We need a pair of support rails for our rack UPS range. Customers slide a UPS or battery cabinet into a 19-inch rack, and its own front ears won't hold the weight. Cabinets are 440 mm wide and 400 to 600 mm deep. Most are 2U, up to 88 mm high, and a few battery cabinets are 3U, 132 mm high. The pair has to carry 90 kg and take a 250 N sideways shove on the cabinet while someone wrestles it in. Nothing should catch the cabinet as it slides.

The racks are EIA-310 with 9.5 mm square holes in posts 2 to 3 mm thick, hole columns 465.1 mm apart and 450 mm clear between the posts. Front and rear posts are anywhere from 610 to 737 mm apart, inside face to inside face, and one product must cover them all. Customers like to stack units, so I want rails to go in at every 2U. Fitting should need only ordinary hand tools, with no loose nuts to hold behind a post. The cabinet's ears still have to screw to the front posts. The rails must earth themselves to the rack without a separate wire, and a place to tie the power cords at the back would help. It's all indoors, in server rooms and comms closets.

Figure on 4,000 pairs a year. It's an accessory, so it must be cheap to make, and the pair must stay under 4 kg because it ships in the cabinet's carton. Make it black. We're a normal rack and enclosure firm: laser cutting, punching, bending, presses, welding and a paint line in house, with outside suppliers for machining, roll forming, castings, mouldings, plating and any standard hardware.

---

**What the rack and cabinet fix**

Each rail carries half of 90 kg, about 450 N. The worst case is the longest rail. A 440 mm cabinet between posts 450 mm apart leaves little width, so I set the guiding faces 445 mm apart, with 2.5 mm free each side. The post holes then lie (465.1 − 445)/2 = 10.05 mm outboard of each face.

Height is tighter. Two units are 88.9 mm, so an 88 mm cabinet leaves 0.9 mm for whatever is under it. Any useful shelf must dip into the unit below. I put the ledge's top 0.85 mm above the unit's boundary before paint, so an 88 mm cabinet just fills its own 2U. Its ear holes then meet the post holes within 0.5 mm.

**One product for every post spacing**

| Option | Outcome |
|---|---|
| One shelf across the rack | 445 × 610 × 1.9 mm of steel is already 4.05 kg, and it fits one depth |
| Fixed-length rails | Several lengths to stock for a 127 mm range |
| Telescoping rail, ledge on both halves | The nested rear ledge lies a full thickness lower: a 1.9 mm step, 2.95 mm into the unit below |
| Telescoping rail, long front ledge and a short sliding one | **Chosen**: both ledges lie nearly level |
| Row of holes to set the length | The posts set the length, and it rarely falls on a hole |
| Continuous slot with clamp nuts | **Chosen** |

The rail is 565 mm long closed, which leaves room to offer it up between posts 610 mm apart. It extends 175 mm, to 740 mm. The front section is 415 mm long and the rear one 455 mm. They overlap by 130 mm at full length.

**Carrying 450 N on thin sheet**

The front section has an upright web, a 28 mm ledge inward and a 12 mm lip outward. With the load at the ledge's tip, the root sees 6 × 450 × 28/(385 × 1.9²) = 54 MPa. Plain DC01, which yields near 190 MPa, would do for that.

The rear section is a channel, 85.7 mm high and open outward. Its section modulus is about 3,600 mm³, so 450 N at the middle of 740 mm gives 83,250/3,600 = 23 MPa. Vertical bending doesn't set the thickness. Mass caps it: 2.5 mm sheet would bring the pair to about 4.3 kg. I use 1.9 mm.

Sideways is harder. The channel's flanges make it some 18 times stiffer than a flat web, but it is still the weak direction. Fully drawn and pressed on one spot by a cabinet's corner, a rail in DC01 would start to bend at an estimated 160 N. The 250 N shove asks for 190 × 250/160 = 297 MPa, so the front and rear sections are HC340LA, a cold-forming steel that yields at 340 MPa, a seventh more. The short ledge stays DC01.

**Holding the length without catching the cabinet**

An ordinary M6 hexagon head is 4 mm high and would foul the cabinet in a 2.5 mm gap. I use clinch studs pressed in from the cabinet side, with heads 0.1 mm proud. Three studs at 51 mm pitch run in the rear section's 6.4 mm slot, each with a 14.2 mm flange nut that bridges it.

A nut at 6 N·m clamps with about 6/(0.2 × 0.006) = 5,000 N. At a friction coefficient of 0.15 that holds 750 N. A load spread along the full span puts 450 × 0.74/8 = 41.6 N·m through the joint, or 408 N at each outer stud, 102 mm apart. A 400 mm cabinet raises this to 450 × 200/740 × (392/102 + 1/3) = 508 N, and a 600 mm one that bears only on the long ledge to 450 × 300/740 × (392/102 + 1/3) = 762 N. That passes the 750 N, so the nuts' torque or the studs' spacing must go up before release. Two studs 51 mm apart would see 816 N even under the spread load, and slip. If friction slips, the studs bear on the slot's edges.

The slot's front end stops the foremost stud. Closing ends when the short ledge is caught between the slot's rear end and the front section.

**The rear of a deep cabinet**

The short ledge, 102 mm long, slides in the same slot on its own stud. Two tongues in the slot keep it from turning. It lies 0.5 mm below the long ledge, so slot play doesn't lift its end into the cabinet's path.

Square ends would still catch. Under the rear of a 600 mm cabinet the short ledge starts 600 − 102 − 415 = 83 mm behind the long one, and with 5 mm of side play a skewed cabinet's corner strays 83 × 5/415 = 1.0 mm outward there. Both ends of the short piece, web and ledge alike, therefore have a pressed bevel on the cabinet's side, 1.2 mm deep and 5 mm long. The long ledge's front end has the same. A lip bent down would lead in further, but these take no height.

**Fixing to the posts, and earthing**

The ears lie behind the posts. Their holes are extruded into collars and tapped, giving 3.3 mm of M6 thread with no loose nut. Each ear takes two screws, 44.45 mm apart. A 9 mm shoulder centres each screw in the post's square hole, and its conical lead-in lifts a hanging rail into place.

Teeth under the screw heads cut the post's paint, and the collar threads stay bare. Teeth under the flange nuts cut through to the rear section. That makes the earth path.

One hole in the rear ear is square and untapped, so the post's hole stays open for a cord tie.

A cage nut sits on each stud, where it keeps a loosened flange nut from coming off. One can be taken off for a post hole above the rail, where a 3U cabinet's upper screw lands.

**Pieces and how they are made**

| Piece | Per pair | Material | Process |
|---|---|---|---|
| Front section, left and right | 1 + 1 | HC340LA, 1.9 mm, black powder | Turret punch, brake |
| Rear section, left and right | 1 + 1 | same | Turret punch, brake |
| Short ledge | 2 | DC01, 1.9 mm, black powder | Progressive die, tumbled |
| Clinch stud M6 × 20 | 8 | hardened steel | bought |
| Flange nut M6, toothed | 8 | steel, class 8, black zinc | bought |
| Cage nut M6 | 8 | steel, black zinc | bought |
| Shouldered rack screw M6 × 16 | 8 | steel, black zinc | bought |

At 4,000 of each hand, the long sections don't pay for large dies. A turret punch also forms the collars, which a laser can't, and presses the long ledge's bevel in a few strokes. Left and right share a blank outline and are formed opposite ways. Every brake bend has a 1.3 mm inside radius, so one die serves. Notches 3 mm wide free the bends where ledge, lip and flanges end.

The short ledge is the same at both ends and fits either rail. At 8,000 a year it pays for a small die, which presses its bevels too: I estimate a third less per piece than punching and bending, tool included.

Powder adds about 0.07 mm a face, so the channel gets 0.4 mm under the lip and the tongues are 5.8 mm wide in the 6.4 mm slot.

**Assembly order**

1. Punch, press the bevels, collar, tap and bend; press in the studs; mask threads and coat.
2. Lay the rear section against the outside of the front one, studs through the slot.
3. Add the short ledge from inside, its stud and tongues through the slot.
4. Run on the flange nuts, try the full stroke, close and tighten.
5. Add the cage nuts and park two screws in each ear.

Before fitting, the cage nuts are backed off and the flange nuts slackened. In the rack, the ear screws go first and set the length. The flange nuts are tightened after them, then the cage nuts are run down on these by hand.

**Check against the brief**

| Target | Verdict |
|---|---|
| 90 kg | Clamped joint missed under a 600 mm cabinet that bears only on the long ledge: 762 N against the 750 N at which it slips, so it needs more nut torque or wider stud spacing. Ledges met for a seated cabinet: 54 MPa at the long ledge, and 6 × 225 × 28/(97 × 1.9²) = 108 MPa at the short one with half the rail's load on its tip and the bevelled ends counted by half. Half inserted, with its edge on the first 20 mm of ledge, an estimated 150 MPa: to be tested |
| 250 N sideways on the cabinet | To be tested: by estimate 140 MPa in the flanges and about 4 mm of bow. A cabinet's corner can also press on one spot, where a rail starts to bend at 160 × 340/190 = 286 N. Peaks at screws and studs pass the 190 MPa of DC01 and may pass 340 MPa too. Before release the 250 N on one spot, the peaks, the collars and the clinch studs' hold must be tested in HC340LA |
| Posts 610 to 737 mm apart | Met: 565 to 740 mm |
| Cabinets 440 mm wide, 400 to 600 mm deep | Met: 445 mm clear. The long ledge reaches 415 mm behind the front post and the short one supports deeper cabinets; at 610 mm spacing a 600 mm cabinet overhangs it by about 38 mm |
| Nothing catches | Partly met: stud heads are only 0.1 mm proud, the short ledge lies 0.5 mm down, and bevels lead the cabinet on to the long ledge and past the short piece's web. But a cabinet held more than 1.2 mm too low must still be lifted over the long ledge's end, 30 mm behind the post, and one held high in front still catches the short ledge if its rear dips more than 0.5 + 1.2 = 1.7 mm. The bevels' slope has to be tried with a loaded cabinet, and the ends need a deeper lead-in, such as a lip bent down. Question to the buyer: if there's no room for one, may the cabinet be lifted over them? |
| Rails at every 2U | Rails met: 88.5 mm from short ledge to lip, and ears 88 mm high, on an 88.9 mm pitch. Missed for full-height cabinets: one directly below another rail must be about 86 mm high or less (a 3U one about 130 mm), or a unit is left free. Question to the buyer: is that free unit acceptable? |
| Hand tools, no loose nuts behind posts | Met: cross-head screwdriver and 10 mm spanner, though the flange nuts must be reached from the rack's side |
| Cabinet ears screw to the front posts | Partly met: four tapped holes stay free, but the rail's screw heads stand 3.5 mm proud, so the ears need openings over the second and fifth holes. Question to the buyer: can your cabinets have them? |
| Earthing | To be tested |
| Cord tie | Met: a 9.5 mm square hole stays open through each rear ear |
| Pair under 4 kg | Met: 3.32 kg |
| Cheap to make | Not costed |
| Black | Met: black powder on all sheet pieces, black zinc on screws and nuts |

Three more weak spots stay open. A knock at the middle of one bare, fully drawn rail starts to bend it at an estimated 286 N. Drawn out as far but held by its front ear alone, it yields at about 22 N sideways on its free end (340 MPa × 47 mm³/710 mm), so that end must be supported until both ears are fast. And a stiff cabinet touches the short ledge only once the 0.5 mm step is taken up. For the first two, the rail must be stiffened sideways, or the buyer asked whether a warning in the fitting instructions will do. For the third, the step must shrink or the clamped joint be made to carry a deep cabinet without the short ledge.

design.py (build123d, millimetres) builds the pieces and their assembly, and ends with product, the parts list, where each made piece names the folder of its shop programs. Its other words: bodies: what moves as one, the first standing still; joins: how the copies of a body hold; joints: a tree, each at 0 in the pose drawn; stops: copies that meet at the end of a range; order: each copy with the way it comes from, and how far; show: about six seconds of the product at work; stands: false if it is held, hung or bolted down; mounted: what a wall, door or bench holds; part_of: the larger machine; carries: the load of its use; yearly: how many are made in a year; spec: the ratings, loads, sizes and flows of such a product; tools: tool points with their payload.

FILE: design.py
"""Pair of telescoping 2U shelf rails that carry a UPS in a 19-inch rack."""
from math import ceil, radians, sqrt, tan

from build123d import *


LEFT, RIGHT = -1, 1  # the way along y in which each rail's ears point

# Sheet
T = 1.9  # 14 gauge
BEND_R = 1.3  # inside, as the brake's one die gives it
BEND_OUT = BEND_R + T
CORNER_R = 1
COAT = 0.07  # powder
RELIEF_W, RELIEF_DEPTH = 3, 5  # the notch at the ledge's front end is as deep as the others
BEVEL_D, BEVEL_L = 1.2, 5  # pressed into the ends that a chassis meets

# Rail: x runs from the rear ear to the front ear, y = 0 is the face that guides the UPS
LENGTH, HEIGHT = 565, 88
MID = 45.5  # middle of the 2U, and of a chassis 86.5 to 88 high on the ledge, so that its ear holes meet the collars
LEDGE_W = 28  # inward from the guiding face
LIP_W = 12  # outward, lip and channel flanges alike

# Ears: mate with 19-inch posts to EIA-310 / IEC 60297, 2U; they lie behind the posts, and M6 screws pass through these into the collars
RACK_U, RACK_PITCH, RACK_COLUMNS = 44.45, 15.875, 465.1
CLEAR_WIDTH = 445  # between the webs in the rack, for a chassis of 440
HOLE_OUT = (RACK_COLUMNS - CLEAR_WIDTH) / 2
SCREW_Z = [MID - RACK_U / 2, MID + RACK_U / 2]
HOLE_Z = [z + k * RACK_PITCH for z in SCREW_Z for k in (-1, 0, 1)]
RACK_HOLE = 9.5  # EIA-310 square hole of the posts
SQUARE, SQUARE_Z = RACK_HOLE + 2 * COAT, HOLE_Z[3]  # in the rear ear: leaves the post's hole open, for a cord's tie or a through bolt
REAR_HOLE_Z = [z for z in HOLE_Z if z != SQUARE_Z]
EAR_W = 18
EAR_UP = 0.9  # the ears stand so much higher than the web: they keep to their 2U, and rails stack
THREAD, PITCH = 6, 1
COLLAR_D, COLLAR_H = THREAD + T, 1.4  # extruded, with a cold-formed thread; low enough to clear the ear's punch
WINDOW_L, WINDOW_R = 11, 0.7

# Front section
FRONT_L = 415
FRONT_X = LENGTH - FRONT_L
NOSE_L = 30  # plain web that clears the front post
FIRST_STUD, STUD_PITCH = 16, 51
STUD_X = [FIRST_STUD + k * STUD_PITCH for k in range(3)]

# Short ledge
SHORT_L = 102
SHORT_X = FRONT_X - SHORT_L / 2  # its middle
SHORT_DROP = 0.5  # under the long ledge, so that the play in the slot never lifts it into a chassis's way
TONGUE_W, TONGUE_OUT = 5.8, 7.5
SLIT_W, SLIT_L = 2, 11
PILOT_D, PILOT_Z = 6, 75  # locates the strip in the die, and hangs the piece for coating

# Rear section
REAR_L, CHANNEL_X = 455, FRONT_X - SHORT_L
LIP_PLAY = 0.4  # room for two coats of powder
CHANNEL_H = HEIGHT - T - LIP_PLAY
JOGGLE_X, JOGGLE_ANGLE = 35, 17  # steps the web out by one thickness; shallow enough for the brake's die
JOGGLE_RUN = T / tan(radians(JOGGLE_ANGLE))
STROKE = 175  # for posts 565 to 740 apart
SLOT_W = 6.4  # backs the studs' heads and keeps the sections in line; the tongues keep 0.3 of play after coating
SLOT_FROM = CHANNEL_X + sqrt(SLOT_W**2 - TONGUE_W**2) / 2 - SLOT_W / 2  # stops the rear tongue
SLOT_TO = FRONT_X + STUD_X[-1] + STROKE + THREAD / 2  # stops the foremost stud

# Bought hardware, all M6
STUD_L, TIP = 20, 0.6
STUD_HEAD_D, STUD_PROUD = 8.2, 0.1  # the rest of the head is sunk into the sheet
STUD_NECK_D, STUD_NECK_L = 6.1, 1.8
NUT_H, NUT_FLATS, NUT_CROWN_D = 6, 10, 9.5  # DIN 6923
NUT_FLANGE_D, NUT_FLANGE_T, NUT_SLOPE_H = 14.2, 1.1, 0.9
TEETH, TOOTH_DEPTH = 20, 0.25  # under nuts and screw heads; they cut the paint, and bond section to section and rail to post
CAGE_T, CAGE_W, CAGE_SPAN, CAGE_H = 0.5, 12, 13.5, 7
CAGE_HOLE_D = 7  # clears the thread
HOOK_W, HOOK_H = 8.5, 10
SQUARE_NUT, SQUARE_NUT_H = 11, 5
SCREW_L, HEAD_D, HEAD_H, HEAD_RIM = 16, 14, 3.5, 0.8
CROSS_D, CROSS_W, CROSS_DEPTH = 6.5, 1.2, 3.2
SHOULDER_D, SHOULDER_L = 9, 1.8  # centres the ear in the square hole of a post 2 to 3 thick
SHOULDER_CONE = 1.3  # length of its lead-in, which lifts a rail that hangs on started screws
NUT_OUT = 2 * T  # the flange nut clamps both webs, at 6 N m
CAGE_OUT = NUT_OUT + NUT_H  # the cage nut locks it, and is a spare for rack holes outside the rail's 2U; the tapped ears need none

RAIL_AT = {LEFT: Vector(0, 0, SHORT_DROP), RIGHT: Vector(85, 230, SHORT_DROP)}

UP = (Align.CENTER, Align.CENTER, Align.MIN)


def folded(plane, *points):
    """Section of bent sheet about its middle line."""
    middle, points = Wire.make_polygon(points, close=False), [Vector(p) for p in points]
    with BuildSketch(plane) as section:
        for side in (Side.LEFT, Side.RIGHT):
            make_face(middle.offset_2d(T / 2, Kind.INTERSECTION, side).edges())
        for before, corner, after in zip(points, points[1:], points[2:]):
            inward = ((before - corner).normalized() + (after - corner).normalized()).normalized() * T / 2
            for near, radius in ((corner - inward, BEND_OUT), (corner + inward, BEND_R)):
                fillet(section.vertices().sort_by_distance(near)[0], radius)
    return section.sketch


def corners(part, axis, y):
    """The edges through the sheet at the corners of a flange that ends at y."""
    return part.edges().filter_by(axis).filter_by_position(Axis.Y, y - 0.01, y + 0.01)


def reliefs(x, top):
    """Round-ended notches at x in a web's lower and upper edge."""
    with BuildSketch(Plane.XZ) as notches:
        with Locations((x, -RELIEF_DEPTH), (x, top + RELIEF_DEPTH)):
            SlotOverall(4 * RELIEF_DEPTH, RELIEF_W, rotation=90)
    return notches.sketch


def serration(inner, outer):
    """The gaps between the teeth under a flange that bears on z = 0, from one radius to the other."""
    with BuildPart() as gap:
        for radius in (inner, outer + 1):
            with BuildSketch(Plane.YZ.offset(radius)):
                Polygon((0, 0), (radius * tan(radians(320 / TEETH)), 0), (0, TOOTH_DEPTH * radius / outer), align=None)
        loft()
    return [gap.part.rotate(Axis.Z, 360 * k / TEETH) for k in range(TEETH)]


def bevel(end, top, up_to):
    """What a bevel takes off the end of a ledge with its top at that height, round the bend and up the web."""
    with BuildPart() as taken:
        # the tool runs past the bevel at both ends, for a clean cut
        for x, depth in ((end - 1.5 * BEVEL_L, -BEVEL_D / 2), (end + BEVEL_L / 2, 1.5 * BEVEL_D)):
            corner = Vector(-depth, top - depth)
            with BuildSketch(Plane.YZ.offset(x)) as section:
                with Locations(corner):
                    Rectangle(2 * LEDGE_W, up_to - corner.Y, align=(Align.MIN, Align.MIN))
                fillet(section.vertices().sort_by_distance(corner)[0], BEND_R + depth)
        loft()
    return taken.part


def make_front_section_left():
    ledge_l = FRONT_L - NOSE_L
    with BuildPart() as front:
        # ledge, web and lip, then nose and ear
        section = folded(Plane.YZ, (LEDGE_W, T / 2), (-T / 2, T / 2), (-T / 2, HEIGHT - T / 2), (-LIP_W, HEIGHT - T / 2))
        extrude(section, ledge_l, dir=(1, 0, 0))
        nose = folded(Plane.XY.offset(EAR_UP), (ledge_l, -T / 2), (FRONT_L - T / 2, -T / 2), (FRONT_L - T / 2, -EAR_W))
        extrude(nose, HEIGHT, dir=(0, 0, 1))
        fillet(corners(front, Axis.Z, LEDGE_W) + corners(front, Axis.Z, -LIP_W) + corners(front, Axis.X, -EAR_W), CORNER_R)
        extrude(reliefs(ledge_l + RELIEF_W / 2, HEIGHT), T, mode=Mode.SUBTRACT)
        add(bevel(ledge_l, T, RELIEF_DEPTH - RELIEF_W / 2), mode=Mode.SUBTRACT)
        with Locations(Plane.YZ.offset(FRONT_L - T - COLLAR_H)), Locations([(-HOLE_OUT, z) for z in HOLE_Z]):
            Cylinder(COLLAR_D / 2, COLLAR_H, align=UP)
            Cylinder(THREAD / 2, T + COLLAR_H, align=UP, mode=Mode.SUBTRACT)
        with BuildSketch(Plane.XZ), Locations([(x, MID) for x in STUD_X]):
            Circle(THREAD / 2)
        extrude(amount=T, mode=Mode.SUBTRACT)
    return front.part


def make_rear_section_left():
    web = -1.5 * T  # middle of the channel's web
    with BuildPart() as rear:
        # ear and joggle, then the slotted channel
        tail = folded(Plane.XY.offset(EAR_UP), (T / 2, -EAR_W), (T / 2, -T / 2), (JOGGLE_X, -T / 2), (JOGGLE_X + JOGGLE_RUN, web), (CHANNEL_X, web))
        extrude(tail, HEIGHT, dir=(0, 0, 1))
        extrude(reliefs(CHANNEL_X - RELIEF_W / 2, CHANNEL_H), 2 * T, mode=Mode.SUBTRACT)
        channel = folded(Plane.YZ.offset(CHANNEL_X), (-LIP_W, T / 2), (web, T / 2), (web, CHANNEL_H - T / 2), (-LIP_W, CHANNEL_H - T / 2))
        extrude(channel, REAR_L - CHANNEL_X, dir=(1, 0, 0))
        fillet(corners(rear, Axis.Z, -LIP_W) + corners(rear, Axis.X, -EAR_W), CORNER_R)
        with BuildSketch(Plane.XZ), Locations(((SLOT_FROM + SLOT_TO) / 2, MID)):
            SlotOverall(SLOT_TO - SLOT_FROM, SLOT_W)
        extrude(amount=2 * T, mode=Mode.SUBTRACT)
        with Locations(Plane.YZ), Locations([(-HOLE_OUT, z) for z in REAR_HOLE_Z]):
            Cylinder(COLLAR_D / 2, T + COLLAR_H, align=UP)
            Cylinder(THREAD / 2, T + COLLAR_H, align=UP, mode=Mode.SUBTRACT)
        with Locations((T / 2, -HOLE_OUT, SQUARE_Z)):
            Box(T, SQUARE, SQUARE, mode=Mode.SUBTRACT)
        with Locations((BEND_OUT / 2, -BEND_OUT / 2, SQUARE_Z)):
            Box(BEND_OUT, BEND_OUT, WINDOW_L, mode=Mode.SUBTRACT)
        fillet([e for e in rear.edges(Select.LAST).filter_by(GeomType.LINE) if e.length < WINDOW_L / 2], WINDOW_R)
    return rear.part


def make_front_section_right():
    return mirror(make_front_section_left(), Plane.XZ)


def make_rear_section_right():
    return mirror(make_rear_section_left(), Plane.XZ)


def make_short_ledge():
    """The same at both ends, so that one piece serves either rail."""
    end, ledge = SHORT_L / 2, T / 2 - SHORT_DROP
    with BuildPart() as short:
        extrude(folded(Plane.YZ, (LEDGE_W, ledge), (-T / 2, ledge), (-T / 2, CHANNEL_H)), end, both=True)
        fillet(corners(short, Axis.Z, LEDGE_W) + short.edges().filter_by(Axis.Y).group_by(Axis.Z)[-1], CORNER_R)
        lead_in = bevel(end, T - SHORT_DROP, HEIGHT)
        add(lead_in, mode=Mode.SUBTRACT)
        mirror(lead_in, Plane.YZ, mode=Mode.SUBTRACT)
        with BuildSketch(Plane.XZ):
            with Locations((-end, MID), (end, MID)):
                Rectangle(2 * SLIT_L, TONGUE_W + 2 * SLIT_W)
            with Locations((0, MID)):
                Circle(THREAD / 2)
            with Locations((0, PILOT_Z)):
                Circle(PILOT_D / 2)
        extrude(amount=T, mode=Mode.SUBTRACT)
        # a tongue at each end rides in the slot and keeps the ledge level
        tongue = folded(Plane.XY.offset(MID), (end - SLIT_L, -T / 2), (end - T / 2, -T / 2), (end - T / 2, -TONGUE_OUT))
        mirror(extrude(tongue, TONGUE_W / 2, both=True), Plane.YZ)
    return short.part


def make_clinch_stud():
    with BuildPart() as stud:
        Cylinder(THREAD / 2, STUD_L, align=UP)
        chamfer(stud.edges().sort_by(Axis.Z)[-1], TIP)
        Cylinder(STUD_NECK_D / 2, STUD_NECK_L, align=UP)
        with BuildSketch():
            Circle(STUD_HEAD_D / 2)
        extrude(amount=-STUD_PROUD)
    return stud.part


def make_flange_nut():
    with BuildPart() as nut:
        with BuildSketch():
            RegularPolygon(NUT_FLATS / 2, 6, major_radius=False)
        extrude(amount=NUT_H)
        Cone(NUT_CROWN_D / 2 + NUT_H * tan(radians(60)), NUT_CROWN_D / 2, NUT_H, align=UP, mode=Mode.INTERSECT)
        Cylinder(NUT_FLANGE_D / 2, NUT_FLANGE_T, align=UP)
        with Locations((0, 0, NUT_FLANGE_T)):
            Cone(NUT_FLANGE_D / 2, NUT_FLATS / 2, NUT_SLOPE_H, align=UP)
        Hole(THREAD / 2)
        add(serration(NUT_FLATS / 2 - 1, NUT_FLANGE_D / 2), mode=Mode.SUBTRACT)
    return nut.part


def make_cage_nut():
    """Square nut in a spring cage with two hooks; its back lies on z = 0."""
    gap = RACK_HOLE - 2 * CAGE_T  # between the hooks
    with BuildPart() as cage:
        Box(CAGE_W, CAGE_SPAN, CAGE_H, align=UP)
        fillet(cage.edges().filter_by(Axis.X), 2 * CAGE_T)
        offset(amount=-CAGE_T, openings=cage.faces().filter_by(Axis.X))
        with Locations((0, 0, CAGE_H)):
            Box(HOOK_W, RACK_HOLE, HOOK_H - CAGE_H, align=UP)
        with Locations((0, 0, HOOK_H - CAGE_T)):
            Box(HOOK_W, CAGE_SPAN, CAGE_T, align=UP)
        with Locations((0, 0, CAGE_T)):
            Box(CAGE_W, gap, HOOK_H, align=UP, mode=Mode.SUBTRACT)
            Box(CAGE_W, gap, 2 * CAGE_T, align=UP)  # side tabs that keep the nut in
            Box(SQUARE_NUT, SQUARE_NUT, SQUARE_NUT_H, align=UP)
        Hole(THREAD / 2)
        Cylinder(CAGE_HOLE_D / 2, CAGE_T, align=UP, mode=Mode.SUBTRACT)
    return cage.part


def make_rack_screw():
    """Its shoulder fills an EIA-310 square hole; its teeth and the collar's bare thread earth the rail."""
    with BuildPart() as screw:
        with BuildSketch(Plane.XZ):
            with BuildLine():
                Polyline((0, HEAD_H), (0, -SCREW_L), (THREAD / 2 - TIP, -SCREW_L), (THREAD / 2, TIP - SCREW_L),
                         (THREAD / 2, -SHOULDER_L), (SHOULDER_D / 2, SHOULDER_CONE - SHOULDER_L), (SHOULDER_D / 2, 0),
                         (HEAD_D / 2, 0), (HEAD_D / 2, HEAD_RIM))
                TangentArc((0, HEAD_H), (HEAD_D / 2, HEAD_RIM), tangent=(1, 0))
            make_face()
        revolve(axis=Axis.Z)
        add(serration(RACK_HOLE / 2, HEAD_D / 2), mode=Mode.SUBTRACT)
        floor = HEAD_H - CROSS_DEPTH
        with BuildSketch(Plane.XZ, Plane.YZ):
            Polygon((-CROSS_D / 2, HEAD_H), (-CROSS_W, floor), (CROSS_W, floor), (CROSS_D / 2, HEAD_H), align=None)
        extrude(amount=CROSS_W / 2, both=True, mode=Mode.SUBTRACT)
    return screw.part


# Four studs and four screws a rail, from the rear to the front, each on a plane that faces its free side
STUDS = [Plane(at + (x, 0, MID), x_dir=(1, 0, 0), z_dir=(0, hand, 0))
         for hand, at in RAIL_AT.items() for x in (SHORT_X, *(FRONT_X + x for x in STUD_X))]
SCREWS = [Plane(at + (x, hand * HOLE_OUT, z), x_dir=(0, 1, 0), z_dir=(way, 0, 0))
          for hand, at in RAIL_AT.items() for x, way in ((-SHOULDER_L, -1), (LENGTH + SHOULDER_L, 1)) for z in SCREW_Z]

if __name__ == "__main__":
    short_ledge, clinch_stud, flange_nut = make_short_ledge(), make_clinch_stud(), make_flange_nut()
    cage_nut, rack_screw = make_cage_nut(), make_rack_screw()
    assembly = Compound(children=[
        Location(RAIL_AT[LEFT] + (FRONT_X, 0, 0)) * make_front_section_left(),  # Front section left-1
        Location(RAIL_AT[RIGHT] + (FRONT_X, 0, 0)) * make_front_section_right(),  # Front section right-1
        Location(RAIL_AT[LEFT]) * make_rear_section_left(),  # Rear section left-1
        Location(RAIL_AT[RIGHT]) * make_rear_section_right(),  # Rear section right-1
        Location(RAIL_AT[LEFT] + (SHORT_X, 0, 0)) * short_ledge,  # Short ledge-1
        Location(RAIL_AT[RIGHT] + (SHORT_X, 0, 0), (0, 0, 180)) * short_ledge,  # Short ledge-2
        *[place.location * clinch_stud for place in STUDS],  # Clinch stud
        *[place.offset(NUT_OUT).location * flange_nut for place in STUDS],  # Flange nut
        *[place.offset(CAGE_OUT).location * cage_nut for place in STUDS],  # Cage nut
        *[place.location * rack_screw for place in SCREWS],  # Rack screw
    ])

PAINT = "#404042 paint"
RATED_KG = 90  # for the pair, with all four ears screwed to the posts
SIDE_LOAD = 250  # newtons on the chassis
SLACK = 180  # degrees that a clamp nut is undone for sliding
SPANNER_ROOM = 4 * 360  # degrees that its cage nut is backed off first, so that a spanner gets at it
NUT_OFF, CAGE_OFF, SCREW_OFF = (360 * ceil(way / PITCH) for way in (STUD_L - NUT_OUT, STUD_L - CAGE_OUT, SCREW_L - SHOULDER_L))  # degrees until free


def unscrews(name, body, place, degrees):
    return {"name": name, "type": "screw", "on": body, "moves": name, "at": place.origin, "axis": place.z_dir,
            "pitch": PITCH, "range": [0, degrees], "comes_out": True}


def turned(nut, studs, degrees):
    return {f"{nut} {n}": degrees for n in studs}


def undone(studs):
    return turned("cage nut", studs, SPANNER_ROOM) | turned("clamp nut", studs, SLACK)


def thread(male, start, end):
    return [{"male": male, "d": THREAD, "pitch": PITCH, "from": [0, 0, start], "to": [0, 0, end]}]


bodies, joins, joints, stops, order = {"frame": []}, [], [], [], []
for hand, side, short, numbers in ((LEFT, "left", "Short ledge-1", (1, 2, 3, 4)), (RIGHT, "right", "Short ledge-2", (5, 6, 7, 8))):
    front, rear = f"Front section {side}-1", f"Rear section {side}-1"
    studs, nuts, cages, screws = ([f"{name}-{n}" for n in numbers] for name in ("Clinch stud", "Flange nut", "Cage nut", "Rack screw"))
    depth, ledge, outside, inside = f"{side} depth", f"{side} ledge", [0, hand, 0], [0, -hand, 0]
    slot = RAIL_AT[hand] + (FRONT_X, hand * T, MID)
    bodies["frame"] += [front, *studs[1:]]  # the two rails are separate until a rack joins them
    bodies |= {f"{side} rear": [rear], ledge: [short, studs[0]]}
    joins += [[studs[0], short, "press"], *[[stud, front, "press"] for stud in studs[1:]]]  # self-clinched
    joints += [
        {"name": depth, "type": "slide", "on": "frame", "moves": f"{side} rear", "at": slot, "axis": [-1, 0, 0], "range": [0, STROKE],
         "after": undone(numbers[1:]), "holds_by": [nuts[1], rear]},  # all three nuts of the front section clamp it
        {"name": ledge, "type": "slide", "on": f"{side} rear", "moves": ledge, "at": slot, "axis": [1, 0, 0], "range": [0, STROKE],
         "after": undone(numbers) | {depth: STROKE}, "holds_by": [nuts[0], rear]}]
    for k, n in enumerate(numbers):
        bodies |= {f"clamp nut {n}": [nuts[k]], f"cage nut {n}": [cages[k]], f"rack screw {n}": [screws[k]]}
        stud_body, ear_body = ledge if k == 0 else "frame", f"{side} rear" if k < 2 else "frame"
        joints += [
            unscrews(f"cage nut {n}", stud_body, STUDS[n - 1], CAGE_OFF),
            unscrews(f"clamp nut {n}", stud_body, STUDS[n - 1], NUT_OFF) | {"after": {f"cage nut {n}": CAGE_OFF}},
            unscrews(f"rack screw {n}", ear_body, SCREWS[n - 1], SCREW_OFF)]
    stops += [
        {"joint": depth, "at": 0, "between": [short, front]}, {"joint": depth, "at": STROKE, "between": [rear, studs[-1]]},
        {"joint": ledge, "at": 0, "between": [short, rear]}, {"joint": ledge, "at": STROKE, "between": [short, front]}]
    order += [
        {"put": [front], "from": [0, 0, 1], "travel": 100},
        {"put": studs[1:], "from": inside, "travel": 25},  # all studs are clinched into bare sheet; the powder follows
        {"put": [rear], "from": outside, "travel": 25},
        {"group": ledge, "steps": [{"put": [short]}, {"put": studs[:1], "from": inside, "travel": 25}]},
        {"put": [f"@{ledge}"], "from": inside, "travel": 25},
        {"put": nuts, "from": outside, "travel": 20},
        {"put": cages, "from": outside, "travel": 15},
        {"put": screws[:2], "from": [-1, 0, 0], "travel": 20},
        {"put": screws[2:], "from": [1, 0, 0], "travel": 20}]

FRONTS = ["Front section left-1", "Front section right-1"]
REARS = ["Rear section left-1", "Rear section right-1"]
EVERY_STUD = range(1, len(STUDS) + 1)

product = {
    "name": "Adjustable 2U rack support rails for a UPS, pair",
    "yearly": 4000,
    "pieces": {
        **{name: {"folder": name.lower().replace(" ", "_"), "material": "steel HC340LA", "finish": PAINT}
           for name in ("Front section left", "Front section right", "Rear section left", "Rear section right")},
        "Short ledge": {"folder": "short_ledge", "material": "steel DC01", "finish": PAINT},
        "Clinch stud": {"bought": "self-clinching flush head stud M6 x 20, ribbed neck, hardened steel", "material": "steel",
                        "finish": PAINT, "grams": 4, "threads": thread(True, 2 * PITCH, STUD_L)},  # only the head is coated; the thread is masked
        "Flange nut": {"bought": "serrated flange nut M6, class 8, black zinc plated, DIN 6923", "material": "steel, class 8",
                       "finish": "blackened steel", "grams": 3.8, "threads": thread(False, 0, NUT_H)},
        "Cage nut": {"bought": "cage nut M6 for 9.5 square rack holes, black zinc plated", "material": "steel",
                     "finish": "blackened steel", "grams": 5, "threads": thread(False, CAGE_T, CAGE_T + SQUARE_NUT_H)},
        "Rack screw": {"bought": "shouldered rack screw M6 x 16 for 9.5 square holes, serrated truss head, cross recess, black zinc plated", "material": "steel",
                       "finish": "blackened steel", "grams": 5.5, "threads": thread(True, -SHOULDER_L, -SCREW_L)}},  # tightened to 4 N m
    "bodies": bodies, "joins": joins, "joints": joints, "stops": stops, "order": order,
    "show": [
        {"move": turned("cage nut", EVERY_STUD, SPANNER_ROOM), "seconds": 1},
        {"move": turned("clamp nut", EVERY_STUD, SLACK), "seconds": 0.6},
        {"move": {"left depth": STROKE, "right depth": STROKE}, "seconds": 2},
        {"move": {"left ledge": STROKE / 2, "right ledge": STROKE / 2}, "seconds": 1.2},
        {"move": turned("clamp nut", EVERY_STUD, 0), "seconds": 0.6},
        {"move": turned("cage nut", EVERY_STUD, 0), "seconds": 0.8}],
    "part_of": "19-inch rack", "stands": False, "mounted": FRONTS + REARS,  # held by their ears alone, and free between them
    "carries": [{"on": FRONTS + ["Short ledge-1", "Short ledge-2"], "newtons": 10 * RATED_KG},
                {"on": FRONTS, "newtons": SIDE_LOAD, "way": [0, -1, 0]}],
    "spec": {"size": [None, None, SHORT_DROP + HEIGHT + EAR_UP], "grams": 3320, "rated_kg": RATED_KG,
             "swap": {"pull": [0, 1, 0], "grip": FRONTS[0], "tools": True, "undo": [f"Rack screw-{n}" for n in range(1, 5)]},  # the right rail is its mirror
             "mates": [[copy, "rack 19 rail"] for copy in FRONTS + REARS]},
}
